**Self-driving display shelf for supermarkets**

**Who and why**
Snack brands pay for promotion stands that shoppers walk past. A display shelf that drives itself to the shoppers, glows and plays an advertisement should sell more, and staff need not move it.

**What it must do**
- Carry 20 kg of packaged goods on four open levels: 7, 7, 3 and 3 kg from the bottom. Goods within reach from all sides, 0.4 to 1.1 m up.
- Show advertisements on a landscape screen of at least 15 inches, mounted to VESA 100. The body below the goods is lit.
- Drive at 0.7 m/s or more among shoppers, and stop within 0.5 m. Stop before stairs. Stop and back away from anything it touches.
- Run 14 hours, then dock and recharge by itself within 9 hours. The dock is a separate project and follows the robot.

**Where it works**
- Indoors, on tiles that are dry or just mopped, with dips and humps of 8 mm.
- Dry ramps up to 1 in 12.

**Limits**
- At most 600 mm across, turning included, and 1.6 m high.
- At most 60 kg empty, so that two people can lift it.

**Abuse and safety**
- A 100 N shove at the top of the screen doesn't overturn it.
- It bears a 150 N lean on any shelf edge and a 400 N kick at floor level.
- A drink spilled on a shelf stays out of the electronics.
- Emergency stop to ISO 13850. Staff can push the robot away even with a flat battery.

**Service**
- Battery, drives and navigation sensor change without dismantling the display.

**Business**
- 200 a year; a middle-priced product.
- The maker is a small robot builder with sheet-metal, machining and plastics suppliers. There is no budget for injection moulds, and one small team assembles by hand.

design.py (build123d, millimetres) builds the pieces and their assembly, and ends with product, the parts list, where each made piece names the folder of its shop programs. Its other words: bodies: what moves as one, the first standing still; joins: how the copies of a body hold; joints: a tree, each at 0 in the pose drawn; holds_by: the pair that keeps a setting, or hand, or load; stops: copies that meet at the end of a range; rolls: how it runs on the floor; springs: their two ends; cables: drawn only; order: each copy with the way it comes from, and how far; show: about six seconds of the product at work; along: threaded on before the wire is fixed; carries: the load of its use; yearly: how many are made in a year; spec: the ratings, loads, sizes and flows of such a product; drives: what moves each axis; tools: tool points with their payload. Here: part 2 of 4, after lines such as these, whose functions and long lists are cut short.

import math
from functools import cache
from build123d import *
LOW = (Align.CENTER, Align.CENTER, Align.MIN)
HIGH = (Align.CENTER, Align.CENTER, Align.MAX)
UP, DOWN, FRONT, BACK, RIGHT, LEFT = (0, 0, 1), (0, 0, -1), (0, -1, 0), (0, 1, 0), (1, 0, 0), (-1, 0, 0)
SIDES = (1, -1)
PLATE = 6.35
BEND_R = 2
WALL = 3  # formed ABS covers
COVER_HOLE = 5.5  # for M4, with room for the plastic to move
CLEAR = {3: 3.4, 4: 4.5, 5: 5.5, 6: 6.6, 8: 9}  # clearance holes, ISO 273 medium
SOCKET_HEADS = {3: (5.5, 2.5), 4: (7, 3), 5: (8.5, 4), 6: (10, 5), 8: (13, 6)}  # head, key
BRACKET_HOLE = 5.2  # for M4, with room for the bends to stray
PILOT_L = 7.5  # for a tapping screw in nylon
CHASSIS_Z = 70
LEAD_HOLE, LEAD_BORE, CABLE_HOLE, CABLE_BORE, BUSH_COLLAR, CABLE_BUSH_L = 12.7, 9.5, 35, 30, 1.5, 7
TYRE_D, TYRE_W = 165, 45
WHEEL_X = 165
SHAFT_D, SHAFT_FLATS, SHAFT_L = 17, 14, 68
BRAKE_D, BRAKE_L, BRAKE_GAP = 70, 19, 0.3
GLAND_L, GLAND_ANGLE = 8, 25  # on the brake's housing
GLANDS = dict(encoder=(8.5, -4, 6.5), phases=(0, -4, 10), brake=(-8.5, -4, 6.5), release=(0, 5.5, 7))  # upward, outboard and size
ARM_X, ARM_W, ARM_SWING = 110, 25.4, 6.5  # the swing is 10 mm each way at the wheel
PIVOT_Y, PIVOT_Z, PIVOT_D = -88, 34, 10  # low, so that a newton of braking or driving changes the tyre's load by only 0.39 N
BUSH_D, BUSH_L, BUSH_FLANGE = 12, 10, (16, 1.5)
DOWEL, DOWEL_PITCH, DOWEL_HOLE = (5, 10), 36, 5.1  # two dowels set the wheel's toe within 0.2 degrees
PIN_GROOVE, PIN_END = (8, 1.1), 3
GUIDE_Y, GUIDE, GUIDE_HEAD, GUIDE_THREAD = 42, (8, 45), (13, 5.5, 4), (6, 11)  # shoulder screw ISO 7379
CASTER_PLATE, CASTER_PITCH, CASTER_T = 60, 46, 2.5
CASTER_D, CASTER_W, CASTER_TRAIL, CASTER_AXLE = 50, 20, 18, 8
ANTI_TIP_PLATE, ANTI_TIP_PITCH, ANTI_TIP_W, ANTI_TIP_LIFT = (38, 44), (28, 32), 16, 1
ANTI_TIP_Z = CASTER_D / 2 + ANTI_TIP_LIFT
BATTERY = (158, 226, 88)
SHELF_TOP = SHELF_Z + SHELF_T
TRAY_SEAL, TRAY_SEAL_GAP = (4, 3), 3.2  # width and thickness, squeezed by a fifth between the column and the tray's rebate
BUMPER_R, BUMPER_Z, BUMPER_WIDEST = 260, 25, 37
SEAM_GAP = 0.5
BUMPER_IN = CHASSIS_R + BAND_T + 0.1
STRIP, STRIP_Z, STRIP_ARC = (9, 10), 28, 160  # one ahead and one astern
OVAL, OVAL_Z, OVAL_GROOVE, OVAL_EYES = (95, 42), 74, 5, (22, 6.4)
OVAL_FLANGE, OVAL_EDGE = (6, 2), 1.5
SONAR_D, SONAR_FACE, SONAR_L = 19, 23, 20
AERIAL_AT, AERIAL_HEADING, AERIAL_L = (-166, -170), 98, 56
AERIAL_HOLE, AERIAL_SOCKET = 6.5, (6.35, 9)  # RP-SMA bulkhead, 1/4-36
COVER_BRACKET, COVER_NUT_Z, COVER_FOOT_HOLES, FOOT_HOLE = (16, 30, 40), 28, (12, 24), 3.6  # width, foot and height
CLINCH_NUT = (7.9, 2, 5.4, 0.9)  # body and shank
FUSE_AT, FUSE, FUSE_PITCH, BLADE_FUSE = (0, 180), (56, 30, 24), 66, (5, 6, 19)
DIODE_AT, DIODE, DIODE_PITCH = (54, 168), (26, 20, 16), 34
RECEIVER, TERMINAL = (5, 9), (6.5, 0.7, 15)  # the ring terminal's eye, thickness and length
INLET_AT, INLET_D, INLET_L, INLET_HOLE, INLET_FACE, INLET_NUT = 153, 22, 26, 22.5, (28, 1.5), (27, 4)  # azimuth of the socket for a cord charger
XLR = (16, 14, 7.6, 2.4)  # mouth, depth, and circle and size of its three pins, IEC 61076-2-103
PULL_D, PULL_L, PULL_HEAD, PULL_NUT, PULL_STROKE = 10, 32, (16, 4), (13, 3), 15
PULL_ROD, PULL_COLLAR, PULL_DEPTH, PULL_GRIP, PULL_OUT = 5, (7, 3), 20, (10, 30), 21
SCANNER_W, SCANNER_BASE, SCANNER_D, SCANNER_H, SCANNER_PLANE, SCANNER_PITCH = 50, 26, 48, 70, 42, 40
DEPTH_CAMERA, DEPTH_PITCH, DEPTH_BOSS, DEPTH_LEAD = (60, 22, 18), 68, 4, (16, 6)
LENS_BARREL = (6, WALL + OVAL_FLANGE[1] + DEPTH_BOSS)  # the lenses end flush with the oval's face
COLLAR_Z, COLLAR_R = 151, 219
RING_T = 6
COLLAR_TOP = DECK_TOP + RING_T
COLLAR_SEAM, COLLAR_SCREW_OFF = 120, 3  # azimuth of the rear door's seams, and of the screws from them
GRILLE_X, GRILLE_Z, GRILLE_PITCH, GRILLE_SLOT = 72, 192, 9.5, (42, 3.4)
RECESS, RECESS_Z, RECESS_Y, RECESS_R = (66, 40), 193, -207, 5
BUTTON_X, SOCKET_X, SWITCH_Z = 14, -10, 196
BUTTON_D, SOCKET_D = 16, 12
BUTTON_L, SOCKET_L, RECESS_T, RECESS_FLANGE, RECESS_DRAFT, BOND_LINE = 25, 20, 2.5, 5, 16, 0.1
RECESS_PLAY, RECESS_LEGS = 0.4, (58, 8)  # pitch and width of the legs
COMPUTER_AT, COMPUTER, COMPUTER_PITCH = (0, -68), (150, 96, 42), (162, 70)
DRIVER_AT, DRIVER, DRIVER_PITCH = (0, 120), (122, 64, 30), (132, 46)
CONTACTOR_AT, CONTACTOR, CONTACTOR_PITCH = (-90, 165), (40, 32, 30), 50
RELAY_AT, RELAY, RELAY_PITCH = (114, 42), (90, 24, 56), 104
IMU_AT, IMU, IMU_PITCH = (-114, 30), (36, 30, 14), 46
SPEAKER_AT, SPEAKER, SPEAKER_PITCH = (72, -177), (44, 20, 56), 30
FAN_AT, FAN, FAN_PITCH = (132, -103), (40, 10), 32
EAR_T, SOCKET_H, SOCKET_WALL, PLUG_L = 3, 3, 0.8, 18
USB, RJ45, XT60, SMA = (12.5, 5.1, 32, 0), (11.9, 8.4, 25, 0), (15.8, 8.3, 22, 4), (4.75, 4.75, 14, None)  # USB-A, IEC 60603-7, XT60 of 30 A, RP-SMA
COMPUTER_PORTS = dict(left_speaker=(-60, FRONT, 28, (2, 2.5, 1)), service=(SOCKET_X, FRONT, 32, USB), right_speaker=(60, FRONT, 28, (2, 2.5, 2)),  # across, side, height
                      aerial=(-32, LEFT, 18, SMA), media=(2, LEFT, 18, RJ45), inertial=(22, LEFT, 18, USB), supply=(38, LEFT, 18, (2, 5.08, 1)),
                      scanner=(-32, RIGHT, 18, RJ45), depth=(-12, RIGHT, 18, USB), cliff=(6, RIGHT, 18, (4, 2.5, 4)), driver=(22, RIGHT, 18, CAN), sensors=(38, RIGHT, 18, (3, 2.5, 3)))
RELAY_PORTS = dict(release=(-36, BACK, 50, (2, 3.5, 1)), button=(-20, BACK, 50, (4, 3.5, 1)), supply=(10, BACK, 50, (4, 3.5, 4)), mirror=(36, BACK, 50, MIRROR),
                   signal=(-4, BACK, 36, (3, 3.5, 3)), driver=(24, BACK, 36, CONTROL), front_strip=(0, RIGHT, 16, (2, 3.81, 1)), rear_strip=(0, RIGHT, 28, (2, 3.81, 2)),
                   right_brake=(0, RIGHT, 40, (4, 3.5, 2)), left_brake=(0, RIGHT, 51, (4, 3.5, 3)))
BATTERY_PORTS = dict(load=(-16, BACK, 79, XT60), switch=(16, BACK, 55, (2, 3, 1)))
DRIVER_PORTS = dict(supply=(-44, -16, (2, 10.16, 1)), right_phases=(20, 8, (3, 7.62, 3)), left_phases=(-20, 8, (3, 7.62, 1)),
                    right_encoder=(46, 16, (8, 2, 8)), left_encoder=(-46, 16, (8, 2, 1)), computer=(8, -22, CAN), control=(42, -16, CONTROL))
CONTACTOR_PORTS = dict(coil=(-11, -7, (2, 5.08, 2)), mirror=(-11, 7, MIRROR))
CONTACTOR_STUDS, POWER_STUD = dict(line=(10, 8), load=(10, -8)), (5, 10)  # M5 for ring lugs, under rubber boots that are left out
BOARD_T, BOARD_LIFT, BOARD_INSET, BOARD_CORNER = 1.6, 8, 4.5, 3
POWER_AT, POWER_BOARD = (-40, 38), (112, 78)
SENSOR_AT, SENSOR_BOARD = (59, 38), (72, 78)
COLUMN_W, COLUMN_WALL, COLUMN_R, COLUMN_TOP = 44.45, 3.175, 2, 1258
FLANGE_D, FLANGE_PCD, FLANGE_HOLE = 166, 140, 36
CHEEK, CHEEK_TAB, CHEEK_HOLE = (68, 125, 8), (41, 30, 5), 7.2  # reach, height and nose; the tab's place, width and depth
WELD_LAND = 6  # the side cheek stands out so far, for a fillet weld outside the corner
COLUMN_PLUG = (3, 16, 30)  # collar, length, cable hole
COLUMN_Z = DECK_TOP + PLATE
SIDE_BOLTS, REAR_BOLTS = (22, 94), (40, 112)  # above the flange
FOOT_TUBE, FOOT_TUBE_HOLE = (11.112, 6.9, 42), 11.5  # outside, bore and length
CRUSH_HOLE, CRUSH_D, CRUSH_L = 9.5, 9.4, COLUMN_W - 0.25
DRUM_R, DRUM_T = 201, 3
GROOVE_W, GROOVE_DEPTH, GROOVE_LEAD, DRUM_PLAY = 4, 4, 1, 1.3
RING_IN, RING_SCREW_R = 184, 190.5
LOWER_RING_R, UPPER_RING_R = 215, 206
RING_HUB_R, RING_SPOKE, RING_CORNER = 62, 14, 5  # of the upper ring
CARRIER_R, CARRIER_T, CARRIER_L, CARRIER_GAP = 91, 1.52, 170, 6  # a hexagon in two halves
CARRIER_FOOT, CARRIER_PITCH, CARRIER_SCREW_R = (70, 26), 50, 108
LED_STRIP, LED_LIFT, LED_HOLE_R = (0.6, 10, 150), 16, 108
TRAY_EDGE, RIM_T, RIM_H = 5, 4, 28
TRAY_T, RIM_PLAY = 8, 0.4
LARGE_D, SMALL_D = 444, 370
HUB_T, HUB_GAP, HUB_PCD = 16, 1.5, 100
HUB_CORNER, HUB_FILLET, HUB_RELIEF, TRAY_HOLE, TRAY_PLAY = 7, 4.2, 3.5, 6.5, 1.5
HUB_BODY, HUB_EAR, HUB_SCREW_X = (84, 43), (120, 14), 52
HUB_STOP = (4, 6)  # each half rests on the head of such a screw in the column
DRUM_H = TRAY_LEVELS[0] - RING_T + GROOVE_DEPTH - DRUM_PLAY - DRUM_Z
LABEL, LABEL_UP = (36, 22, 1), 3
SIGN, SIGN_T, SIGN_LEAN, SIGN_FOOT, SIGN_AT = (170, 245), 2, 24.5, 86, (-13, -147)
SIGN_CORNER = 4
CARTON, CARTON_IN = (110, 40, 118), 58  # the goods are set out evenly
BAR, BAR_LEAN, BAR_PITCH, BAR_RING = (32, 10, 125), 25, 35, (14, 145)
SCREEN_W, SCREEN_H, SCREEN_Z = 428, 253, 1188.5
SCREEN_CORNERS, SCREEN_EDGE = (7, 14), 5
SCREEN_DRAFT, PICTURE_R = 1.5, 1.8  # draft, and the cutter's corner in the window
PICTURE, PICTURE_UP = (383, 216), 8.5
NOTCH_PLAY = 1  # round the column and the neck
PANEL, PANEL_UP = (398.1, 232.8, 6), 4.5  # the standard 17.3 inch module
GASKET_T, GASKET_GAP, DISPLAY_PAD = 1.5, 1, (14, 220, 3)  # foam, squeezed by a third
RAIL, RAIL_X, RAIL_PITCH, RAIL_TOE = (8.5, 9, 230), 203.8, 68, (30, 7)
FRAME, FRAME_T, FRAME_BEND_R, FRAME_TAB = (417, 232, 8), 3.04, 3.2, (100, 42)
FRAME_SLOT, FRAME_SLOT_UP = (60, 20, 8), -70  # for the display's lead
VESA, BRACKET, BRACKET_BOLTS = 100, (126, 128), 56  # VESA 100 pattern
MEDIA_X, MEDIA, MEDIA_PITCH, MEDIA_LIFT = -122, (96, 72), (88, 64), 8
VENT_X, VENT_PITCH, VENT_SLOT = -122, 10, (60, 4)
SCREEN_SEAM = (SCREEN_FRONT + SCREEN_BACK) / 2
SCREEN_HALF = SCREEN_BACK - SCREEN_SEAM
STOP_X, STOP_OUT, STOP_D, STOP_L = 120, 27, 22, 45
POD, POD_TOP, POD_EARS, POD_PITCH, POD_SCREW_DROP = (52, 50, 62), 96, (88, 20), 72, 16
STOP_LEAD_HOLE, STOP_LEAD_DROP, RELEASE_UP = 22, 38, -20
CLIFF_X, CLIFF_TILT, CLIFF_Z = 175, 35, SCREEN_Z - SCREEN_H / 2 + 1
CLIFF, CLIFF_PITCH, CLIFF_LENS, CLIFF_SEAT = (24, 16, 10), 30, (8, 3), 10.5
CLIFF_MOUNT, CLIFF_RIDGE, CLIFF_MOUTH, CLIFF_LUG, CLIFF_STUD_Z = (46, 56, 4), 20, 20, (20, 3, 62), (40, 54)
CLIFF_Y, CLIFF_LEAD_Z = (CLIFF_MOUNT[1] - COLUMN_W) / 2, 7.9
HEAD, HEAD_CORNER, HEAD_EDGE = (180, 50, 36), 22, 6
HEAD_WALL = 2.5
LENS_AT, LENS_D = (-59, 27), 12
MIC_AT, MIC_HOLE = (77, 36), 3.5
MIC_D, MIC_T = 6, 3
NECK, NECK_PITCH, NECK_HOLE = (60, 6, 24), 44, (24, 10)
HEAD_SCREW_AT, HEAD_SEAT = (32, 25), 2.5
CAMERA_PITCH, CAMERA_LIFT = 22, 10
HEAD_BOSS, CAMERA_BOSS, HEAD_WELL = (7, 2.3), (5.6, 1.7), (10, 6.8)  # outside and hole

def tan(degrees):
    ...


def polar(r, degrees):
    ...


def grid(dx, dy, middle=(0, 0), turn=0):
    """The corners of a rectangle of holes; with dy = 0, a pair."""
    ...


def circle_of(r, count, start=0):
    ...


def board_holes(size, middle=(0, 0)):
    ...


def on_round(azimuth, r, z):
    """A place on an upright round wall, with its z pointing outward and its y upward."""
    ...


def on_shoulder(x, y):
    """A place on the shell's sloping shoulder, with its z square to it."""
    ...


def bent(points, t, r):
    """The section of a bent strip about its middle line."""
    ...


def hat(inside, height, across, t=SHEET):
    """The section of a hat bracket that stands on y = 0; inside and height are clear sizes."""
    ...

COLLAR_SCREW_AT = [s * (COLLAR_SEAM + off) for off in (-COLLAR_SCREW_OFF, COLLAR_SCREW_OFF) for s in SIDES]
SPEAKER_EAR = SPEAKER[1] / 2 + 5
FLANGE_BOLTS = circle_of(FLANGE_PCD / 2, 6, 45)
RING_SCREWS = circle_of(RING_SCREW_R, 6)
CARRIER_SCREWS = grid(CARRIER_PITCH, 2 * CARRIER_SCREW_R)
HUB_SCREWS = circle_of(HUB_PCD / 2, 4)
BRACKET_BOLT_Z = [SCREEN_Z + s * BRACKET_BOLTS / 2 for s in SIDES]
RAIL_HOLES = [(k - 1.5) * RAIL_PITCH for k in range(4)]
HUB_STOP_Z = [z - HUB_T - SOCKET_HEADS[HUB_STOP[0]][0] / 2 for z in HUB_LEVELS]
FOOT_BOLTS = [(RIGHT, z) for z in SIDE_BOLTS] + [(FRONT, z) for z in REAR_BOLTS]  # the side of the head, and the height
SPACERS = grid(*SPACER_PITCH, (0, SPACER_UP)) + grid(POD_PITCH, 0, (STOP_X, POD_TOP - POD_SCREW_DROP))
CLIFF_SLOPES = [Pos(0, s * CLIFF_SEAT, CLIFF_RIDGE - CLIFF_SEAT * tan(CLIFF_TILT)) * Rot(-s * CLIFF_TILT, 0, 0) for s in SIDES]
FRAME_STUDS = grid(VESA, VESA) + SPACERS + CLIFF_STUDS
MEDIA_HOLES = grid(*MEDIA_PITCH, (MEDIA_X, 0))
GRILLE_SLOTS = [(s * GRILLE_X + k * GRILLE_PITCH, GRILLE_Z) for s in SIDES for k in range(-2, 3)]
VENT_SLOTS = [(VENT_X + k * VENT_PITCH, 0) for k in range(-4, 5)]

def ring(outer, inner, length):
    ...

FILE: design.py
def make_oval_insert():
    """Bonded behind the front panel; its boss stands in the oval with a groove all round, and it carries the depth camera."""
    with BuildPart() as insert:
        with BuildSketch():
            SlotOverall(OVAL[0] - 2 * OVAL_GROOVE, OVAL[1] - 2 * OVAL_GROOVE)
        extrude(amount=WALL)
        fillet(insert.edges().group_by(Axis.Z)[-1], OVAL_EDGE)
        with BuildSketch():
            SlotOverall(OVAL[0] + 2 * OVAL_FLANGE[0], OVAL[1] + 2 * OVAL_FLANGE[0])
        extrude(amount=-OVAL_FLANGE[1])
        with BuildSketch(Plane.XY.offset(-OVAL_FLANGE[1])):
            with Locations(*grid(DEPTH_PITCH, 0)):
                Circle(HEAD_BOSS[0] / 2)
        extrude(amount=-DEPTH_BOSS)
        with Locations(*((x, y, -OVAL_FLANGE[1] - DEPTH_BOSS) for x, y in grid(DEPTH_PITCH, 0))):
            Cylinder(HEAD_BOSS[1] / 2, PILOT_L, align=LOW, mode=Mode.SUBTRACT)
        with Locations(*grid(OVAL_EYES[0], 0)):
            Hole(OVAL_EYES[1] / 2)
    return insert.part


def collar_ends(middle, half):
    """The azimuths at which a length of the collar starts and ends."""
    gap = math.degrees(SEAM_GAP / COLLAR_R)
    return middle - half + gap, middle + half - gap


def collar_band(start, end):
    """A rolled strip that lies round the electronics plate and the lower drum ring, with a screw at each end."""
    with BuildPart() as band:
        with BuildSketch(Plane.XZ.rotated((0, 0, start - 90))):
            with Locations((COLLAR_R - WALL, COLLAR_Z)):
                Rectangle(WALL, COLLAR_TOP - COLLAR_Z, align=Align.MIN)
        revolve(axis=Axis.Z, revolution_arc=end - start)
        with Locations(*(on_round(azimuth, COLLAR_R, SHELF_TOP + COVER_NUT_Z) for azimuth in COLLAR_SCREW_AT)):
            Hole(COVER_HOLE / 2, 2 * WALL)
    return band.part


def make_front_collar():
    with BuildPart() as collar:
        add(collar_band(*collar_ends(0, COLLAR_SEAM)))
        with BuildSketch(Plane.XZ):
            with Locations(*GRILLE_SLOTS):
                SlotOverall(*GRILLE_SLOT, rotation=90)
            with Locations((0, RECESS_Z)):
                RectangleRounded(*RECESS, RECESS_R)
        extrude(amount=BUMPER_R, mode=Mode.SUBTRACT)
    return collar.part


def make_rear_collar():
    # The door of the electronics bay: two screws, driven from outside, let it go
    return collar_band(*collar_ends(180, 180 - COLLAR_SEAM))


def make_switch_bezel():
    """The recess of the power button and the service socket, bonded into the collar from inside; its legs stand on the electronics plate."""
    floor = Plane.XZ.offset(-RECESS_Y).shift_origin((0, RECESS_Y, RECESS_Z))
    with BuildPart() as bezel:
        with BuildSketch(floor.offset(-RECESS_T)):
            RectangleRounded(RECESS[0] + 2 * RECESS_FLANGE, RECESS[1] + 2 * RECESS_FLANGE, RECESS_R + RECESS_FLANGE)
            with Locations(*grid(RECESS_LEGS[0], 0)):
                Rectangle(RECESS_LEGS[1], RECESS_Z - SHELF_TOP, align=(Align.CENTER, Align.MAX))
        extrude(amount=20)
        Cylinder(COLLAR_R - WALL - BOND_LINE, COLLAR_TOP, align=LOW, mode=Mode.INTERSECT)
        with BuildSketch(floor):
            RectangleRounded(RECESS[0] - 2 * RECESS_PLAY, RECESS[1] - 2 * RECESS_PLAY, RECESS_R - RECESS_PLAY)
        extrude(amount=20)
        Cylinder(COLLAR_R, COLLAR_TOP, align=LOW, mode=Mode.INTERSECT)
        with BuildSketch(floor):
            RectangleRounded(RECESS[0] - 2 * RECESS_FLANGE, RECESS[1] - 2 * RECESS_FLANGE, 3)
        extrude(amount=15, taper=-RECESS_DRAFT, mode=Mode.SUBTRACT)
        for x, d in ((BUTTON_X, BUTTON_D), (SOCKET_X, SOCKET_D)):
            with Locations(floor.shift_origin((x, RECESS_Y, SWITCH_Z))):
                Hole(d / 2 + 0.15, 5)
    return bezel.part


# ---------------------------------------------------------------- column and drum

def make_foot_flange():
    place, width, _ = CHEEK_TAB
    with BuildPart() as flange:
        Cylinder(FLANGE_D / 2, PLATE, align=LOW)
        Hole(FLANGE_HOLE / 2)
        with Locations(*FLANGE_BOLTS):
            Hole(CLEAR[8] / 2)
        with BuildSketch():  # slots for the tabs of the cheeks
            with Locations(Pos(place, (COLUMN_W + PLATE) / 2), Pos(-(COLUMN_W + PLATE) / 2, -place) * Rot(0, 0, 90)):
                Rectangle(width + 0.2, PLATE + 0.2)
        extrude(amount=PLATE, mode=Mode.SUBTRACT)
    return flange.part


def cheek(overlap, bolts):
    """One side of the open corner that the column is bolted into, so that the tube's size doesn't matter."""
    (reach, height, nose), (place, width, depth) = CHEEK, CHEEK_TAB
    with BuildPart() as part:
        with BuildSketch():
            corner = -COLUMN_W / 2 - overlap
            Polygon((corner, 0), (reach, 0), (reach, nose), (COLUMN_W / 2, height), (corner, height), align=None)
            with Locations((place, 0)):
                Rectangle(width, 2 * depth)
        extrude(amount=PLATE)
        with Locations(*((0, z) for z in bolts)):
            Hole(CHEEK_HOLE / 2)
    return part.part


def make_side_cheek():
    return cheek(PLATE + WELD_LAND, SIDE_BOLTS)


def make_rear_cheek():
    return cheek(0, REAR_BOLTS)


def make_foot_tube():
    """Passes the column's far wall, and lets a cross bolt clamp the near one to its cheek."""
    return ring(*FOOT_TUBE)


def column_holes():
    """Each hole in one wall of the column: its side, its height above the lower end, and its size."""
    return [*((way, z - COLUMN_Z, d) for way in (RIGHT, LEFT) for d, levels in ((CRUSH_HOLE, BRACKET_BOLT_Z), (HUB_STOP[0], HUB_STOP_Z)) for z in levels),
            *((tuple(Vector(way) * s), z, d) for way, z in FOOT_BOLTS for s, d in ((1, FOOT_TUBE_HOLE), (-1, CLEAR[6])))]


def make_column():
    with BuildPart() as column:
        with BuildSketch():
            RectangleRounded(COLUMN_W, COLUMN_W, COLUMN_R)
            Rectangle(COLUMN_W - 2 * COLUMN_WALL, COLUMN_W - 2 * COLUMN_WALL, mode=Mode.SUBTRACT)
        extrude(amount=COLUMN_TOP - COLUMN_Z)
        for way, z, d in column_holes():
            with Locations(Plane((0, 0, z), z_dir=way).offset(COLUMN_W / 2)):
                Hole(d / 2, 2 * COLUMN_WALL)
    return column.part


def make_crush_sleeve():
    """Lets a cross bolt nip the column, and then takes its load."""
    with BuildPart() as sleeve:
        Cylinder(CRUSH_D / 2, CRUSH_L, align=LOW)
        chamfer(sleeve.edges().group_by(Axis.Z)[-1], 0.4)
        Hole(CLEAR[6] / 2)
    return sleeve.part


def make_led_carrier():
    """Half a hexagon of sheet on a foot, with a strip on each of its three faces."""
    middle = CARRIER_R - CARRIER_T / 2
    side = 2 * middle * tan(30)
    corner, end = Vector(side / 2, middle), Vector(side, 0) + Vector(*polar(CARRIER_GAP, 120))
    with BuildPart() as carrier:
        with BuildSketch(Plane.XY.offset(CARRIER_GAP)):
            add(bent([end, corner, (-corner.X, corner.Y), (-end.X, end.Y)], CARRIER_T, BEND_R))
        extrude(amount=CARRIER_L - CARRIER_GAP)
        with BuildSketch(Plane.YZ):
            add(bent([(middle, 2 * CARRIER_GAP), (middle, CARRIER_T / 2), (CARRIER_R + CARRIER_FOOT[1], CARRIER_T / 2)], CARRIER_T, BEND_R))
        extrude(amount=CARRIER_FOOT[0] / 2, both=True)
        with Locations(*CARRIER_SCREWS[:2]):
            Hole(BRACKET_HOLE / 2)
    return carrier.part


def lower_ring_openings():
    with BuildSketch() as openings:
        Circle(RING_IN)
        with Locations(*RING_SCREWS):
            Circle(COVER_HOLE / 2)
    return openings.sketch


def upper_ring_openings():
    """Four spokes centre the ring on the lowest hub, and the light passes between them."""
    with BuildSketch() as openings:
        Circle(RING_IN)
        Circle(RING_HUB_R, mode=Mode.SUBTRACT)
        for turn in (0, 90):
            Rectangle(2 * RING_IN, RING_SPOKE, rotation=turn, mode=Mode.SUBTRACT)
        fillet(openings.vertices().filter_by(lambda v: math.isclose(min(abs(v.X), abs(v.Y)), RING_SPOKE / 2)), RING_CORNER)
        add(tray_openings())
    return openings.sketch


def drum_ring(outer_r, openings):
    with BuildPart() as part:
        Cylinder(outer_r, RING_T, align=LOW)
        with BuildSketch(Plane.XY.offset(RING_T)):
            Circle(DRUM_R - DRUM_T / 2 + GROOVE_W / 2)
            Circle(DRUM_R - DRUM_T / 2 - GROOVE_W / 2, mode=Mode.SUBTRACT)
        extrude(amount=-GROOVE_DEPTH, mode=Mode.SUBTRACT)
        chamfer(part.edges().group_by(Axis.Z)[-1].sort_by(SortBy.RADIUS)[:2], GROOVE_LEAD)
        with BuildSketch():
            add(openings)
        extrude(amount=RING_T, mode=Mode.SUBTRACT)
    return part.part


def make_lower_drum_ring():
    return drum_ring(LOWER_RING_R, lower_ring_openings())


def make_upper_drum_ring():
    return drum_ring(UPPER_RING_R, upper_ring_openings())


def make_drum():
    return ring(2 * DRUM_R, 2 * (DRUM_R - DRUM_T), DRUM_H)


# ---------------------------------------------------------------- trays

def hub_outline():
    """Half a clamp, whose vee grips two faces of the column."""
    with BuildSketch() as outline:
        with Locations((0, HUB_GAP / 2)):
            Rectangle(HUB_BODY[0], HUB_BODY[1] - HUB_GAP / 2, align=(Align.CENTER, Align.MIN))
            Rectangle(HUB_EAR[0], HUB_EAR[1] - HUB_GAP / 2, align=(Align.CENTER, Align.MIN))
        fillet(outline.vertices().group_by(Axis.Y)[-1], HUB_CORNER)
        fillet(outline.vertices().group_by(Axis.Y)[1].sort_by(Axis.X)[1:3], HUB_FILLET)
        Rectangle(COLUMN_W, COLUMN_W, rotation=45, mode=Mode.SUBTRACT)
        with Locations((0, COLUMN_W / math.sqrt(2) - HUB_RELIEF)):  # relief for the column's corner
            Circle(HUB_FILLET, mode=Mode.SUBTRACT)
    return outline.sketch


def make_hub_half():
    with BuildPart() as hub:
        with BuildSketch():
            add(hub_outline())
        extrude(amount=-HUB_T)
        with Locations(*circle_of(HUB_PCD / 2, 4, 45)[:2]):
            Hole(2.5)
        for x, d in ((HUB_SCREW_X, CLEAR[6]), (-HUB_SCREW_X, 6)):
            with Locations(Plane.XZ.shift_origin((x, 0, -HUB_T / 2))):
                Hole(d / 2)
    return hub.part


def tray_openings():
    with BuildSketch() as openings:
        RectangleRounded(COLUMN_W + TRAY_PLAY, COLUMN_W + TRAY_PLAY, 2.8)
        with Locations(*HUB_SCREWS):
            Circle(TRAY_HOLE / 2)
    return openings.sketch


def round_column(gap):
    """The column's outline, so much larger on each side."""
    with BuildSketch() as outline:
        RectangleRounded(COLUMN_W + 2 * gap, COLUMN_W + 2 * gap, COLUMN_R + gap)
    return outline.sketch


def make_tray_seal():
    with BuildPart() as seal:
        with BuildSketch():
            add(round_column(TRAY_SEAL_GAP))
            add(round_column(TRAY_SEAL_GAP - TRAY_SEAL[0]), mode=Mode.SUBTRACT)
        extrude(amount=-TRAY_SEAL[1])
    return seal.part


def tray_floor(d):
    with BuildPart() as floor:
        Cylinder(d / 2, TRAY_EDGE, align=LOW)
        Cylinder(d / 2 - RIM_T - RIM_PLAY, TRAY_T, align=LOW)
        with BuildSketch():
            add(tray_openings())
        extrude(amount=TRAY_T, mode=Mode.SUBTRACT)
        with BuildSketch(Plane.XY.offset(TRAY_T)):  # rebate for the seal
            add(round_column(TRAY_SEAL_GAP))
        extrude(amount=-TRAY_SEAL[1], mode=Mode.SUBTRACT)
    return floor.part


def make_large_tray_floor():
    return tray_floor(LARGE_D)


def make_small_tray_floor():
    return tray_floor(SMALL_D)


def make_large_tray_rim():
    return ring(LARGE_D, LARGE_D - 2 * RIM_T, RIM_H)


def make_small_tray_rim():
    return ring(SMALL_D, SMALL_D - 2 * RIM_T, RIM_H)


def make_sign_holder():
    with BuildPart() as holder:
        with BuildSketch(Plane.YZ):
            lean = polar(SIGN[1], 90 - SIGN_LEAN)
            add(bent([(SIGN_FOOT, SIGN_T / 2), (0, SIGN_T / 2), (lean[0], lean[1] + SIGN_T / 2)], SIGN_T, 3))
        extrude(amount=SIGN[0] / 2, both=True)
        fillet(holder.edges().filter_by(lambda e: math.isclose(e.length, SIGN_T)), SIGN_CORNER)
    return holder.part


# ---------------------------------------------------------------- screen and head: x across, y upward, z toward the viewer

@cache
def screen_form(inset, depth, side):
    """Half of the screen housing as a solid, from depth behind the seam out to its face on that side."""
    grow = depth * tan(SCREEN_DRAFT) - inset
    with BuildPart() as form:
        with BuildSketch(Plane.XY.offset(-side * depth)) as outline:
            Rectangle(SCREEN_W + 2 * grow, SCREEN_H + 2 * grow)
            for level, r in zip((-1, 0), SCREEN_CORNERS):
                fillet(outline.vertices().group_by(Axis.Y)[level], r + grow)
        extrude(amount=side * (SCREEN_HALF - inset + depth))
        faces = form.faces().filter_by(lambda f: abs(f.normal_at().Z) < 0.5)
        draft(faces, Plane((0, 0, -side * depth), z_dir=(0, 0, side)), SCREEN_DRAFT)
        fillet(form.edges().group_by(Axis.Z)[-1 if side > 0 else 0], SCREEN_EDGE - inset)
    return form.part


def screen_half(side):
    """A formed half with its notches for the column and the cliff sensors below, and the head's neck above."""
    with BuildPart() as half:
        add(screen_form(0, -SEAM_GAP / 2, side))
        add(screen_form(WALL, 1, side), mode=Mode.SUBTRACT)
        with Locations((0, -SCREEN_H / 2, SCREEN_SEAM)):
            Box(COLUMN_W + 2 * NOTCH_PLAY, 4 * WALL, COLUMN_W + 2 * NOTCH_PLAY, mode=Mode.SUBTRACT)
        with Locations(*((s * CLIFF_X, -SCREEN_H / 2, SCREEN_SEAM - CLIFF_Y) for s in SIDES)):
            Box(CLIFF_MOUNT[0] + 2 * NOTCH_PLAY, 4 * WALL, CLIFF_MOUNT[1] + 2 * NOTCH_PLAY, mode=Mode.SUBTRACT)
        with Locations((0, SCREEN_H / 2, 0)):
            Box(NECK[0] + 2 * NOTCH_PLAY, 4 * WALL, NECK[2] + 2 * NOTCH_PLAY, mode=Mode.SUBTRACT)
    return half.part


def make_screen_bezel():
    with BuildPart() as bezel:
        add(screen_half(1))
        with BuildSketch(Plane.XY.offset(SCREEN_HALF)):
            with Locations((0, PICTURE_UP)):
                RectangleRounded(*PICTURE, PICTURE_R)
        extrude(amount=-WALL, mode=Mode.SUBTRACT)
    return bezel.part


def screen_back_openings():
    with BuildSketch() as openings:
        with Locations(*VENT_SLOTS):
            SlotOverall(*VENT_SLOT, rotation=90)
        with Locations((STOP_X, POD_TOP - STOP_LEAD_DROP)):
            Circle(STOP_LEAD_HOLE / 2)
        with Locations((STOP_X, RELEASE_UP)):
            Circle(BUTTON_D / 2 + 0.2)
        with Locations(*SPACERS):
            Circle(COVER_HOLE / 2)
    return openings.sketch


def make_screen_back():
    with BuildPart() as back:
        add(screen_half(-1))
        with BuildSketch(Plane.XY.offset(-SCREEN_HALF)):
            add(screen_back_openings())
        extrude(amount=WALL, mode=Mode.SUBTRACT)
    return back.part


def make_stop_pod():
    """Open toward the screen's back at y = 0, with its top at z = 0."""
    with BuildPart() as pod:
        with BuildSketch() as outline:
            Rectangle(*POD[:2], align=(Align.CENTER, Align.MIN))
            fillet(outline.vertices().group_by(Axis.Y)[-1], 12)
        extrude(amount=-POD[2])
        fillet(pod.edges().group_by(Axis.Z)[0].filter_by(lambda e: e.center().Y > 1), 6)
        offset(amount=-WALL, openings=pod.faces().sort_by(Axis.Y)[0])
        with BuildSketch(Plane.XZ.shift_origin((0, 0, -POD_SCREW_DROP))):
            SlotOverall(*POD_EARS)
            Rectangle(POD[0] - WALL, POD_EARS[1], mode=Mode.SUBTRACT)
            with Locations(*grid(POD_PITCH, 0)):
                Circle(COVER_HOLE / 2, mode=Mode.SUBTRACT)
        extrude(amount=-WALL)
        with Locations((0, STOP_OUT)):  # IEC 60947-5-1 panel hole
            Hole(STOP_D / 2 + 0.25, 2 * WALL)
    return pod.part


def make_cliff_mount():
    """A roof over a mouth in the screen's underside: each slope aims one sensor, and a lug holds it to the frame."""
    def roof(ridge):
        return (-ridge / tan(CLIFF_TILT), 0), (ridge / tan(CLIFF_TILT), 0), (0, ridge)

    with BuildPart() as mount:
        with BuildSketch(Plane.YZ):
            Polygon(*roof(CLIFF_RIDGE), align=None)
            Rectangle(CLIFF_MOUNT[1], CLIFF_RIDGE, align=(Align.CENTER, Align.MIN), mode=Mode.INTERSECT)
            Rectangle(*CLIFF_MOUNT[1:], align=(Align.CENTER, Align.MIN))
        extrude(amount=CLIFF_MOUNT[0] / 2, both=True)
        with BuildSketch(Plane.YZ):
            Polygon(*roof(CLIFF_RIDGE - CLIFF_LENS[1] / math.cos(math.radians(CLIFF_TILT))), align=None)
        extrude(amount=CLIFF_MOUTH / 2, both=True, mode=Mode.SUBTRACT)
        with Locations((0, -CLIFF_MOUNT[1] / 2)):
            Box(*CLIFF_LUG, align=(Align.CENTER, Align.MIN, Align.MIN))
        with Locations(*(Plane.XZ.shift_origin((0, 0, z)) for z in CLIFF_STUD_Z)):
            Hole(CLEAR[4] / 2)
        with Locations(*CLIFF_SLOPES):
            Cylinder(CLIFF_LENS[0] / 2 + 0.2, CLIFF_LENS[1] + 1, align=HIGH, mode=Mode.SUBTRACT)
            with Locations(*grid(CLIFF_PITCH, 0)):
                Cylinder(HEAD_BOSS[1] / 2, PILOT_L, align=HIGH, mode=Mode.SUBTRACT)
    return mount.part


def make_bezel_rail():
    """Bonded behind the bezel: it takes the frame's screws, and its toe carries the display."""
    with BuildPart() as rail:
        with BuildSketch():
            half, ledge, (toe, depth) = RAIL[0] / 2, PANEL_UP - PANEL[1] / 2, RAIL_TOE
            Polygon((half, RAIL[2] / 2), (-half, RAIL[2] / 2), (-half, ledge), (-toe, ledge), (-toe, ledge - depth), (half + 1 - depth, ledge - depth), (half, ledge - 1), align=None)
        extrude(amount=RAIL[1] / 2, both=True)
        with Locations(*((0, y) for y in RAIL_HOLES)):
            Hole(1.5)
    return rail.part


def make_display_gasket():
    with BuildPart() as gasket:
        with BuildSketch():
            with Locations((0, PANEL_UP)):
                RectangleRounded(*PANEL[:2], 1)
            with Locations((0, PICTURE_UP)):
                RectangleRounded(PICTURE[0] + 1, PICTURE[1], 1, mode=Mode.SUBTRACT)
        extrude(amount=GASKET_T)
    return gasket.part


def make_display_pad():
    with BuildPart() as pad:
        with BuildSketch():
            RectangleRounded(*DISPLAY_PAD[:2], 2)
        extrude(amount=DISPLAY_PAD[2])
    return pad.part


def make_screen_frame():
    tab = SCREEN_H / 2 - NECK[1] - FRAME_T / 2
    with BuildPart() as frame:
        with BuildSketch():
            with Locations((0, tab - FRAME_T / 2 - FRAME_BEND_R - FRAME[1] / 2)):
                RectangleRounded(*FRAME)
            with Locations((MEDIA_X, FRAME_SLOT_UP)):
                RectangleRounded(*FRAME_SLOT, mode=Mode.SUBTRACT)
        extrude(amount=FRAME_T)
        with BuildSketch(Plane.YZ):  # the tab that carries the head
            add(bent([(VESA, FRAME_T / 2), (tab, FRAME_T / 2), (tab, -FRAME_TAB[1])], FRAME_T, FRAME_BEND_R))
        extrude(amount=FRAME_TAB[0] / 2, both=True)
        for d, places in ((4, FRAME_STUDS), (4.2, MEDIA_HOLES), (4.4, [(s * RAIL_X, y) for s in SIDES for y in RAIL_HOLES])):
            with Locations(*places):
                Hole(d / 2)
        with BuildSketch(Plane.XZ.offset(-tab).shift_origin((0, tab, -COLUMN_W / 2 - SCREEN_SEAM))):
            SlotOverall(NECK_HOLE[0] + 2, NECK_HOLE[1] + 2)
            with Locations(*grid(NECK_PITCH, 0)):
                Circle(CLEAR[3] / 2)
        extrude(amount=FRAME_T, both=True, mode=Mode.SUBTRACT)
    return frame.part


def make_screen_bracket():
    with BuildPart() as bracket:
        with BuildSketch():
            add(hat(COLUMN_W + 0.4, COLUMN_W + 0.4, BRACKET[0]))
        extrude(amount=BRACKET[1] / 2, both=True)
        with Locations(*(Plane.YZ.shift_origin((0, COLUMN_W / 2, s * BRACKET_BOLTS / 2)) for s in SIDES)):
            Hole(7 / 2)
        with Locations(*(Plane.XZ.shift_origin((x, 0, z)) for x, z in grid(VESA, VESA))):
            Hole(BRACKET_HOLE / 2)
    return bracket.part


def head_half(side):
    """A shell of the head, standing on y = 0 with its seam at z = 0."""
    with BuildPart() as half:
        for inset, mode in ((0, Mode.ADD), (HEAD_WALL, Mode.SUBTRACT)):
            with BuildPart(mode=mode) as form:
                with BuildSketch() as outline:
                    with Locations((0, HEAD[1] / 2)):
                        Rectangle(HEAD[0] - 2 * inset, HEAD[1] - 2 * inset)
                    fillet(outline.vertices().group_by(Axis.Y)[-1], HEAD_CORNER - inset)
                extrude(amount=side * (HEAD[2] / 2 - inset))
                fillet(form.edges().group_by(Axis.Z)[-1 if side > 0 else 0].filter_by(lambda e: e.center().Y > inset + 1), HEAD_EDGE - inset)
    return half.part

def make_head_front():
    inside = HEAD[2] / 2 - HEAD_WALL
    with BuildPart() as front:
        add(head_half(1))
        with BuildSketch(Plane.XY.offset(inside)):
            with Locations(*grid(2 * HEAD_SCREW_AT[0], 0, (0, HEAD_SCREW_AT[1]))):
                Circle(HEAD_BOSS[0] / 2)
                Circle(HEAD_BOSS[1] / 2, mode=Mode.SUBTRACT)
        extrude(amount=-inside)
        with BuildSketch(Plane.XY.offset(inside)):
            with Locations(*grid(CAMERA_PITCH, 0, LENS_AT, 90)):
                Circle(CAMERA_BOSS[0] / 2)
                Circle(CAMERA_BOSS[1] / 2, mode=Mode.SUBTRACT)
        extrude(amount=-CAMERA_LIFT)
        mics = grid(2 * MIC_AT[0], 0, (0, MIC_AT[1]))
        with BuildSketch(Plane.XY.offset(inside + 1)):
            with Locations(*mics):
                Circle(MIC_D / 2 + 1.6)
        extrude(amount=-5)
        with Locations(*((x, y, inside) for x, y in mics)):
            Cylinder(MIC_D / 2 + 0.1, 5, align=HIGH, mode=Mode.SUBTRACT)
        for d, places in ((LENS_D + 0.4, [LENS_AT]), (MIC_HOLE, mics)):
            with Locations(*((x, y, HEAD[2] / 2) for x, y in places)):
                Hole(d / 2, HEAD_WALL)
        with Locations((0, 1, 0)):  # the neck, which stands on the screen frame
            Box(NECK[0], 2 * NECK[1] + 2, NECK[2])
        with BuildSketch(Plane.XZ):
            SlotOverall(*NECK_HOLE)
            with Locations(*grid(NECK_PITCH, 0)):
                Circle(HEAD_BOSS[1] / 2)
        extrude(amount=NECK[1] + 2, both=True, mode=Mode.SUBTRACT)
    return front.part


def make_head_back():
    inside = HEAD[2] / 2 - HEAD_WALL
    screws = grid(2 * HEAD_SCREW_AT[0], 0, (0, HEAD_SCREW_AT[1]))
    with BuildPart() as back:
        add(head_half(-1))
        with BuildSketch():
            with Locations(*screws):
                Circle(HEAD_WELL[0] / 2)
        extrude(amount=-inside)
        with Locations(*(Plane((x, y, -HEAD[2] / 2), z_dir=DOWN) for x, y in screws)):
            CounterBoreHole(CLEAR[3] / 2, HEAD_WELL[1] / 2, HEAD[2] / 2 - HEAD_SEAT, HEAD[2] / 2)
        Box(NECK[0] + 0.6, 2 * NECK[1], NECK[2] + 0.6, mode=Mode.SUBTRACT)
    return back.part


def bare_board(size):
    with BuildPart() as board:
        with BuildSketch():
            RectangleRounded(*size, BOARD_CORNER)
        extrude(amount=BOARD_T)
        with Locations(*board_holes(size)):
            Hole(3.2 / 2)
    return board.part


def make_power_board():
    return bare_board(POWER_BOARD)


def make_sensor_board():
    return bare_board(SENSOR_BOARD)


# ---------------------------------------------------------------- standard parts

BUTTON_HEADS = {3: (5.7, 1.65, 2), 4: (7.6, 2.2, 2.5), 5: (9.5, 2.75, 3), 6: (10.5, 3.3, 4)}  # head, height, key
TAPPING_HEADS = {2.2: (4.2, 1.8), 2.9: (5.5, 2.4)}
LOCKNUTS = {4: (7, 3.2, 5), 6: (10, 5.2, 7), 8: (13, 6.8, 9.2)}  # flats, hexagon, height


@cache
def cap_screw(d, length):
    head, key = SOCKET_HEADS[d]
    with BuildPart() as screw:
        Cylinder(head / 2, d, align=LOW)
        chamfer(screw.edges().group_by(Axis.Z)[-1], d / 10)
        Cylinder(d / 2, length, align=HIGH)
        with BuildSketch(Plane.XY.offset(d)):
            RegularPolygon(key / 2, 6, major_radius=False)
        extrude(amount=-0.55 * d, mode=Mode.SUBTRACT)
    return screw.part


@cache
def button_screw(d, length):
    head, height, key = BUTTON_HEADS[d]
    with BuildPart() as screw:
        with BuildSketch(Plane.XZ):
            with BuildLine():
                Polyline((0.35 * d + 0.3, height), (0, height), (0, -length), (d / 2, -length), (d / 2, 0), (head / 2, 0), (head / 2, 0.15 * height))
                RadiusArc((0.35 * d + 0.3, height), (head / 2, 0.15 * height), d)
            make_face()
        revolve(axis=Axis.Z)
        with BuildSketch(Plane.XY.offset(height)):
            RegularPolygon(key / 2, 6, major_radius=False)
        extrude(amount=-0.6 * height, mode=Mode.SUBTRACT)
    return screw.part


@cache
def tapping_screw(d, length):
    head, height = TAPPING_HEADS[d]
    with BuildPart() as screw:
        with BuildSketch(Plane.XZ):
            Polygon((0, -length), (d / 10, -length), (d / 2, 0.8 * d - length), (d / 2, 0), (head / 2, 0), (head / 2, height / 2), (head / 3, height), (0, height), align=None)
        revolve(axis=Axis.Z)
        with BuildSketch(Plane.XY.offset(height)):
            Rectangle(d, d / 5)
            Rectangle(d / 5, d)
        extrude(amount=-height / 2, mode=Mode.SUBTRACT)
    return screw.part


@cache
def nut(d, flats, height, collar=0):
    with BuildPart() as part:
        with BuildSketch():
            RegularPolygon(flats / 2, 6, major_radius=False)
        extrude(amount=height)
        if collar:
            Cylinder(0.45 * flats, collar, align=LOW)
        Hole(d / 2)
    return part.part


def locknut(d):
    return nut(d, *LOCKNUTS[d])


@cache
def rod(d, length, align=LOW):
    with BuildPart() as part:
        Cylinder(d / 2, length, align=align)
    return part.part


@cache
def standoff(d, flats, length, stud=0):
    """A hexagon spacer, tapped at the top, with a stud or a second thread below."""
    with BuildPart() as part:
        with BuildSketch():
            RegularPolygon(flats / 2, 6, major_radius=False)
        extrude(amount=length)
        with Locations((0, 0, length)):
            Hole(d / 2, min(2.5 * d, length - 2))
        Cylinder(d / 2, stud or 2.5 * d, align=HIGH if stud else LOW, mode=Mode.ADD if stud else Mode.SUBTRACT)
    return part.part


def make_e_clip():
    with BuildPart() as clip:
        add(ring(16, PIN_GROOVE[0], 1))
        Box(10, 6.6, 1, align=(Align.MIN, Align.CENTER, Align.MIN), mode=Mode.SUBTRACT)
    return clip.part


def make_guide_bolt():
    head, height, key = GUIDE_HEAD
    with BuildPart() as bolt:
        Cylinder(head / 2, height, align=LOW)
        Cylinder(GUIDE[0] / 2, GUIDE[1], align=HIGH)
        Cylinder(GUIDE_THREAD[0] / 2, GUIDE[1] + GUIDE_THREAD[1], align=HIGH)
        with BuildSketch(Plane.XY.offset(height)):
            RegularPolygon(key / 2, 6, major_radius=False)
        extrude(amount=-0.6 * height, mode=Mode.SUBTRACT)
    return bolt.part


def make_dowel():
    with BuildPart() as dowel:
        Cylinder(DOWEL[0] / 2, DOWEL[1], align=LOW)
        chamfer(dowel.edges().filter_by(GeomType.CIRCLE), 0.5)
    return dowel.part


def make_clinch_nut():
    body, height, shank, depth = CLINCH_NUT
    with BuildPart() as part:
        Cylinder(body / 2, height, align=LOW)
        Cylinder(shank / 2, depth, align=HIGH)
        Hole(2)
    return part.part


def make_ring_terminal():
    eye, t, length = TERMINAL
    with BuildPart() as terminal:
        Cylinder(eye / 2, t, align=LOW)
        Box(length, 4, t, align=(Align.MIN, Align.CENTER, Align.MIN))
        with Locations(Plane.YZ.shift_origin((0, 0, t)).offset(length)):
            Cylinder(2.5, length / 2, align=HIGH)
        Hole(1.6)
    return terminal.part


def cable_bush(hole, bore, length=CABLE_BUSH_L):
    with BuildPart() as bush:
        Cylinder(hole / 2, length, align=HIGH)
        chamfer(bush.edges().group_by(Axis.Z)[0], 0.6)
        Cylinder(hole / 2 + BUSH_COLLAR, BUSH_COLLAR, align=LOW)
        Hole(bore / 2)
    return bush.part


def make_column_plug():
    collar, length, hole = COLUMN_PLUG
    with BuildPart() as plug:
        Box(COLUMN_W - 2 * COLUMN_WALL, COLUMN_W - 2 * COLUMN_WALL, length, align=HIGH)
        chamfer(plug.edges().group_by(Axis.Z)[0], 1)
        with BuildSketch():
            RectangleRounded(COLUMN_W, COLUMN_W, COLUMN_R)
        extrude(amount=collar)
        with Locations((0, 0, collar)):
            CounterSinkHole(hole / 2, hole / 2 + 2, collar + length, 90)
    return plug.part


def make_pivot_bush():
    with BuildPart() as bush:
        Cylinder(BUSH_FLANGE[0] / 2, BUSH_FLANGE[1], align=LOW)
        Cylinder(BUSH_D / 2, BUSH_L, align=HIGH)
        Hole(PIVOT_D / 2)
    return bush.part


# ---------------------------------------------------------------- bought units

MOTOR_BEARING, MOTOR_BEARING_AT = (35, 10), 15  # 6003-2RS
STATOR, STATOR_SLOTS, STATOR_WEB, RIM_D = (104, 24), 27, 8, 124
MAGNETS, MAGNET_T, AIR_GAP = 30, 3, 0.6
MAGNET_R = STATOR[0] / 2 + AIR_GAP + MAGNET_T


def make_hub_motor_stator():
    """The fixed shaft with its wound stack; z points outboard."""
    with BuildPart() as stator:
        with BuildSketch():
            Circle(STATOR[0] / 2)
            with PolarLocations(STATOR[0] / 2, STATOR_SLOTS):
                Rectangle(28, 3.5, mode=Mode.SUBTRACT)
            Circle(STATOR[0] / 2 - 20, mode=Mode.SUBTRACT)
        extrude(amount=STATOR[1] / 2, both=True)
        Cylinder(STATOR[0] / 2 - 19, STATOR_WEB)
        with Locations((0, 0, -SHAFT_L)):
            Cylinder(SHAFT_D / 2, SHAFT_L + 20, align=LOW)
            Cylinder(3.5, SHAFT_L, align=LOW, mode=Mode.SUBTRACT)
            with Locations(*grid(SHAFT_FLATS + 4, 0, turn=90)):
                Box(SHAFT_D, 4, SHAFT_L - WHEEL_X + ARM_X + ARM_W / 2, align=LOW, mode=Mode.SUBTRACT)
    return stator.part


def make_hub_motor_brake():
    # Fixed on the shaft beside the rotor: springs press its lining on, and its coil or its release cable lets it go; its inside is left out
    with BuildPart() as brake:
        Cylinder(BRAKE_D / 2, BRAKE_L)
        chamfer(brake.edges().filter_by(GeomType.CIRCLE), 1)
        for y, z, d in GLANDS.values():
            with Locations(Plane.YZ.shift_origin((0, y, z))):
                Cylinder(d / 2, BRAKE_D / 2 + GLAND_L, align=LOW)
        Hole(SHAFT_D / 2)
    return brake.part


def make_hub_motor_rotor():
    """The magnet rim between its two side covers."""
    seat, inner, outer = MOTOR_BEARING[0] / 2, MOTOR_BEARING_AT - MOTOR_BEARING[1] / 2, MOTOR_BEARING_AT + MOTOR_BEARING[1] / 2
    face = TYRE_W / 2
    cover = [(seat, outer), (seat, inner), (seat + 5, inner), (seat + 9, 16), (MAGNET_R, 16)]
    with BuildPart() as rotor:
        with BuildSketch(Plane.XZ):
            Polygon((0, face + 1), (0, outer + 1), (seat - 3, outer + 1), (seat - 3, outer), *cover, *((r, -z) for r, z in reversed(cover)), (10, -outer), (10, -face),
                    (seat + 8, -face), (seat + 14, -20), (RIM_D / 2, -20), (RIM_D / 2, 20), (seat + 14, 20), (seat + 8, face + 1), align=None)
        revolve(axis=Axis.Z)
    return rotor.part


def make_hub_motor_magnets():
    with BuildPart() as magnets:
        with BuildSketch():
            Circle(MAGNET_R)
            Circle(MAGNET_R - MAGNET_T, mode=Mode.SUBTRACT)
            with PolarLocations(MAGNET_R - MAGNET_T, MAGNETS):
                Rectangle(2 * MAGNET_T - 1, 1.2, mode=Mode.SUBTRACT)
        extrude(amount=STATOR[1] / 2, both=True)
    return magnets.part


def make_hub_motor_encoder():
    """The board of the Hall sensors and the encoder's head, on the stator's web."""
    with BuildPart() as encoder:
        add(ring(60, 22, BOARD_T))
        with PolarLocations(26, 3):
            Box(4, 5, 4, align=LOW)
    return encoder.part


def make_hub_motor_bearing():
    with BuildPart() as bearing:
        Cylinder(MOTOR_BEARING[0] / 2, MOTOR_BEARING[1])
        Hole(SHAFT_D / 2 + 0.02)
    return bearing.part


def make_tyre():
    with BuildPart() as tyre:
        with BuildSketch(Plane.XZ) as section:
            with Locations((RIM_D / 2, 0)):
                Rectangle((TYRE_D - RIM_D) / 2, TYRE_W, align=(Align.MIN, Align.CENTER))
            fillet(section.vertices().group_by(Axis.X)[-1], 8)
            with Locations(*((TYRE_D / 2, z) for z in (-7, 7))):
                Rectangle(4, 2.5, mode=Mode.SUBTRACT)
        revolve(axis=Axis.Z)
    return tyre.part


def make_caster_plate():
    with BuildPart() as plate:
        with BuildSketch():
            RectangleRounded(CASTER_PLATE, CASTER_PLATE, 6)
        extrude(amount=-CASTER_T)
        Cylinder(22, 6.5, align=HIGH)
        Cylinder(5, 15, align=HIGH)
        with Locations((0, 0, -12.1)):
            Cylinder(8, 3, align=HIGH)
        with Locations(*grid(CASTER_PITCH, CASTER_PITCH)):
            Hole(3)
    return plate.part


def make_caster_fork():
    axle = (CASTER_TRAIL, CASTER_D / 2 - CHASSIS_Z)
    with BuildPart() as fork:
        with Locations((0, 0, -6.55)):
            Cylinder(22, 5.5, align=HIGH)
        Hole(5.05)
        for side in SIDES:
            with BuildSketch(Plane.YZ.offset(side * (CASTER_W / 2 + 0.3))):
                Polygon((-17, -10), (axle[0] - 6, axle[1] - 5), (axle[0] + 8, axle[1]), (17, -10), align=None)
                with Locations(axle):
                    Circle(8.5)
            extrude(amount=side * 2.2)
        with BuildSketch(Plane.YZ):
            with Locations(axle):
                Circle(CASTER_AXLE / 2)
        extrude(amount=CASTER_W / 2 + 5, both=True)
    return fork.part


def caster_wheel(width):
    with BuildPart() as wheel:
        Cylinder(CASTER_D / 2, width)
        fillet(wheel.edges().filter_by(GeomType.CIRCLE), 4)
        Hole(CASTER_AXLE / 2 + 0.04)
    return wheel.part


def make_anti_tip_fork():
    axle = (0, ANTI_TIP_Z - CHASSIS_Z)
    with BuildPart() as fork:
        with BuildSketch():
            RectangleRounded(*ANTI_TIP_PLATE, 4)
        extrude(amount=-CASTER_T)
        with Locations(*grid(*ANTI_TIP_PITCH)):
            Hole(CLEAR[5] / 2)
        for side in SIDES:
            with BuildSketch(Plane.YZ.offset(side * (ANTI_TIP_W / 2 + 0.3))):
                Polygon((-10.5, 0), (-8.5, axle[1]), (8.5, axle[1]), (10.5, 0), align=None)
                with Locations(axle):
                    Circle(8.5)
            extrude(amount=side * 2.2)
        with BuildSketch(Plane.YZ):
            with Locations(axle):
                Circle(CASTER_AXLE / 2)
        extrude(amount=ANTI_TIP_W / 2 + 5, both=True)
    return fork.part


def socket_sizes(kind):
    """Mouth, length of the plug and place of the key, of a standard socket or of a coded header."""
    if len(kind) == 4:
        return kind
    poles, pitch, key = kind
    return poles * pitch + 1, 1.5 * pitch + 2, PLUG_L, (key - (poles + 1) / 2) * pitch


@cache
def socket(kind):
    # The shroud of a unit's plug, with its keyway; its contacts and latches are left out
    width, height, _, key = socket_sizes(kind)
    if key is None:
        return ring(width + 2 * SOCKET_WALL, width, SOCKET_H)
    with BuildPart() as shroud:
        Box(width + 2 * SOCKET_WALL, height + 2 * SOCKET_WALL, SOCKET_H, align=LOW)
        Box(width, height, SOCKET_H, align=LOW, mode=Mode.SUBTRACT)
        with Locations((key, height / 2, 0)):
            Box(height / 3, 2 * SOCKET_WALL, SOCKET_H, align=LOW, mode=Mode.SUBTRACT)
    return shroud.part


def side_port(size, across, way, z, kind):
    """The place and the kind of a socket in a unit's side."""
    x, y = (way[0] * size[0] / 2, across) if way[0] else (across, way[1] * size[1] / 2)
    return at(x, y, z, way), kind


def side_ports(size, ports):
    return [side_port(size, *port) for port in ports.values()]


def top_ports(size, ports):
    return [(at(x, y, size[2]), kind) for x, y, kind in ports.values()]


def make_battery():
    with BuildPart() as battery:
        Box(*BATTERY, align=LOW)
        fillet(battery.edges(), 4)
        for place, kind in side_ports(BATTERY, BATTERY_PORTS):
            add(place * socket(kind))
    return battery.part


def cased_unit(size, screws, d, ports=(), fins=0):
    """A bought box on a mounting flange."""
    with BuildPart() as unit:
        with BuildSketch():
            RectangleRounded(*size[:2], 3)
        extrude(amount=size[2])
        with BuildSketch():
            RectangleRounded(2 * screws[0][0] + 3 * d, min(size[1], 2 * abs(screws[0][1]) + 4 * d), 2)
        extrude(amount=EAR_T)
        with Locations(*screws):
            Hole(CLEAR[d] / 2)
        if fins:
            with Locations((0, 0, size[2])), GridLocations(size[0] / (fins + 1), 0, fins, 1):
                Box(size[0] / (fins + 1) - 3, size[1], 4, align=HIGH, mode=Mode.SUBTRACT)
        for place, kind in ports:
            add(place * socket(kind))
    return unit.part


def make_computer():
    return cased_unit(COMPUTER, grid(*COMPUTER_PITCH), 3, side_ports(COMPUTER, COMPUTER_PORTS), fins=15)


def make_motor_driver():
    return cased_unit(DRIVER, grid(*DRIVER_PITCH), 3, top_ports(DRIVER, DRIVER_PORTS))


def make_contactor():
    with BuildPart() as contactor:
        add(cased_unit(CONTACTOR, grid(CONTACTOR_PITCH, 0), 3, top_ports(CONTACTOR, CONTACTOR_PORTS)))
        with Locations(*((x, y, CONTACTOR[2]) for x, y in CONTACTOR_STUDS.values())):
            Cylinder(POWER_STUD[0] / 2, POWER_STUD[1], align=LOW)
            Cylinder(POWER_STUD[0], SOCKET_H, align=LOW)
    return contactor.part


def make_safety_relay():
    return cased_unit(RELAY, grid(RELAY_PITCH, 0), 3, side_ports(RELAY, RELAY_PORTS))


def make_inertial_unit():
    return cased_unit(IMU, grid(IMU_PITCH, 0), 3, [(at(0, 0, IMU[2]), USB)])


def make_fuse_block():
    """Its three blade fuses pull out to the rear, through the hatch."""
    with BuildPart() as block:
        add(cased_unit(FUSE, grid(FUSE_PITCH, 0), 4))
        with Locations((0, FUSE[1] / 2, FUSE[2] / 2)), GridLocations(FUSE[0] / 4, 0, 3, 1):
            Box(*BLADE_FUSE, align=(Align.CENTER, Align.MIN, Align.CENTER))
    return block.part


def make_charge_diode():
    return cased_unit(DIODE, grid(DIODE_PITCH, 0), 3)


def make_cliff_sensor():
    with BuildPart() as sensor:
        add(cased_unit(CLIFF, grid(CLIFF_PITCH, 0), 3))
        Cylinder(CLIFF_LENS[0] / 2, CLIFF_LENS[1], align=HIGH)
    return sensor.part


def make_speaker():
    with BuildPart() as speaker:
        Box(*SPEAKER, align=LOW)
        with Locations(Plane.XZ.offset(SPEAKER[1] / 2).shift_origin((0, -SPEAKER[1] / 2, GRILLE_Z - SHELF_TOP))):
            Cone(6, 18, 5, align=HIGH, mode=Mode.SUBTRACT)
        with Locations((0, SPEAKER_EAR, 0)):
            Box(SPEAKER[0], 10, EAR_T, align=LOW)
            with Locations(*grid(SPEAKER_PITCH, 0)):
                Hole(CLEAR[3] / 2)
    return speaker.part


def make_fan():
    with BuildPart() as fan:
        with BuildSketch():
            RectangleRounded(FAN[0], FAN[0], 3)
            Circle(FAN[0] / 2 - 1.2, mode=Mode.SUBTRACT)
            Circle(10)
            with PolarLocations(14, 7):
                Rectangle(11, 3, rotation=25)
        extrude(amount=FAN[1])
        with Locations(*grid(FAN_PITCH, FAN_PITCH)):
            Hole(CLEAR[3] / 2)
    return fan.part


def make_laser_scanner():
    with BuildPart() as scanner:
        with BuildSketch():
            RectangleRounded(SCANNER_W, SCANNER_W, 4)
        extrude(amount=SCANNER_BASE)
        Cylinder(SCANNER_D / 2, SCANNER_H, align=LOW)
        fillet(scanner.edges().group_by(Axis.Z)[-1], 4)
        with Locations(*grid(SCANNER_PITCH, SCANNER_PITCH)):
            Cylinder(1.5, 6, align=LOW, mode=Mode.SUBTRACT)
    return scanner.part


def make_depth_camera():
    with BuildPart() as camera:
        add(cased_unit(DEPTH_CAMERA, grid(DEPTH_PITCH, 0), 3))
        with Locations(*grid(OVAL_EYES[0], 0)):
            Cylinder(LENS_BARREL[0] / 2, LENS_BARREL[1], align=HIGH)
    return camera.part


def panel_part(head, proud, d, depth, button=None):
    """A bought part with a head in front of its panel and a barrel behind."""
    with BuildPart() as part:
        Cylinder(head / 2, proud, align=LOW)
        chamfer(part.edges().group_by(Axis.Z)[-1], 0.6)
        Cylinder(d / 2, depth, align=HIGH)
        if button:
            Cylinder(button[0] / 2, button[1], align=LOW)
    return part.part


def make_ultrasonic_sensor():
    return panel_part(SONAR_FACE, 1.5, SONAR_D - 0.5, SONAR_L, (15, 1.9))


def make_power_button():
    return panel_part(BUTTON_D + 2, 2, BUTTON_D, BUTTON_L, (12, 3))


def make_service_socket():
    with BuildPart() as socket:
        add(panel_part(SOCKET_D + 2, 1.5, SOCKET_D, SOCKET_L))
        with BuildSketch(Plane.XY.offset(1.5)):  # USB-C mouth
            SlotOverall(8.4, 2.6)
        extrude(amount=-6.5, mode=Mode.SUBTRACT)
    return socket.part


def make_charging_socket():
    mouth, depth, circle, pin = XLR
    with BuildPart() as socket:
        add(panel_part(*INLET_FACE, INLET_D, INLET_L))
        with BuildSketch(Plane.XY.offset(INLET_FACE[1])):
            Circle(mouth / 2 + 1.6)
            Circle(mouth / 2, mode=Mode.SUBTRACT)
            with Locations(*circle_of(circle / 2, 4, 180)[:3]):
                Circle(pin / 2)
        extrude(amount=-depth, mode=Mode.SUBTRACT)
    return socket.part


def make_release_barrel():
    """Holds the cable's sheath; its lock is left out."""
    with BuildPart() as barrel:
        add(panel_part(*PULL_HEAD, PULL_D, PULL_L))
        with Locations((0, 0, -PULL_DEPTH)):
            Cylinder(PULL_COLLAR[0] / 2 + 0.05, PULL_COLLAR[1] + PULL_STROKE, align=LOW, mode=Mode.SUBTRACT)
            Cylinder(PULL_ROD / 2 + 0.05, PULL_DEPTH + PULL_HEAD[1], align=LOW, mode=Mode.SUBTRACT)
    return barrel.part


def make_release_handle():
    with BuildPart() as handle:
        with Locations(Plane.YZ.shift_origin((0, 0, PULL_OUT))):
            Cylinder(PULL_GRIP[0] / 2, PULL_GRIP[1])
        fillet(handle.edges().filter_by(GeomType.CIRCLE), 3)
        with Locations((0, 0, -PULL_DEPTH)):
            Cylinder(PULL_ROD / 2, PULL_DEPTH + PULL_OUT, align=LOW)
            Cylinder(PULL_COLLAR[0] / 2, PULL_COLLAR[1], align=LOW)
    return handle.part


def make_stop_button():
    with BuildPart() as button:
        with Locations((0, 0, 18)):
            Cylinder(20, 12, align=LOW)
        fillet(button.edges().group_by(Axis.Z)[-1], 8)
        add(panel_part(30, 8, STOP_D, STOP_L, (20, 18)))
    return button.part


def make_aerial():
    """A hinged Wi-Fi aerial, folded down along the shoulder."""
    seat = on_shoulder(*AERIAL_AT)
    way = (seat.inverse() * Pos(seat.position + Vector(*polar(1, AERIAL_HEADING), 0.03))).position
    with BuildPart() as aerial:
        add(panel_part(11, 4, *AERIAL_SOCKET, (9, 7.5)))
        with Locations(Plane((0, 0, 7.5), z_dir=way)):
            Cylinder(4.8, 12)
            Cone(3.4, 2.4, AERIAL_L, align=LOW)
    return aerial.part


def make_switch_strip():
    with BuildPart() as strip:
        with BuildSketch(Plane.XZ.rotated((0, 0, -90 - STRIP_ARC / 2))):
            with Locations((BUMPER_IN - 0.05, 0)):
                Rectangle(*STRIP, align=Align.MIN)
        revolve(axis=Axis.Z, revolution_arc=STRIP_ARC)
    return strip.part


def make_led_strip():
    with BuildPart() as strip:
        Box(*LED_STRIP, align=(Align.MIN, Align.CENTER, Align.MIN))
        with Locations(*((0, 0, 12 + 16 * k) for k in range(9))):
            Box(2, 5, 5, align=(Align.MIN, Align.CENTER, Align.CENTER))
    return strip.part


def make_display():
    with BuildPart() as display:
        Box(*PANEL, align=HIGH)
    return display.part


def make_media_board():
    with BuildPart() as board:
        Box(*MEDIA, BOARD_T, align=LOW)
        Box(36, 30, 10, align=LOW)  # heat sink
        for side in SIDES:  # sockets
            with Locations((0, side * (MEDIA[1] / 2 - 7), 0)):
                Box(72, 14, 14, align=LOW)
        with Locations(*grid(*MEDIA_PITCH)):
            Hole(CLEAR[3] / 2)
    return board.part


def make_head_camera():
    with BuildPart() as camera:
        Box(28, 28, BOARD_T, align=HIGH)
        Cylinder(LENS_D / 2, CAMERA_LIFT + HEAD_WALL - 0.3, align=LOW)
        with Locations((6, -10, 0)):  # socket
            Box(8, 6, 7, align=HIGH)
        with Locations(*grid(CAMERA_PITCH, 0, turn=90)):
            Hole(1.25)
    return camera.part


def label_holder(d):
    with BuildPart() as holder:
        add(ring(d + 2 * LABEL[2], d + 0.1, LABEL[1]))
        Box(LABEL[0], d, LABEL[1], align=(Align.CENTER, Align.MAX, Align.MIN), mode=Mode.INTERSECT)
    return holder.part


def make_carton():
    with BuildPart() as carton:
        Box(*CARTON, align=LOW)
    return carton.part


def make_snack_bar():
    w, t, length = BAR
    half = [(1, 0), (1, 6), (t / 2, 14), (t / 2, length - 14), (1, length - 6), (1, length)]
    with BuildPart() as bar:
        with BuildSketch(Plane.YZ):
            Polygon(*half, *((-y, z) for y, z in reversed(half)), align=None)
        extrude(amount=w / 2, both=True)
    return bar.part


# ---------------------------------------------------------------- places

def at(x, y, z, way=UP):
    """A place whose z points that way: for a screw, from the work to its head."""
    return Location(Plane((x, y, z), x_dir=BACK if way[0] else RIGHT, z_dir=way))


def facing(x, y, z):
    """A place in the screen or head: x across, y upward, z toward the viewer."""
    return Pos(x, y, z) * Rot(90, 0, 0)
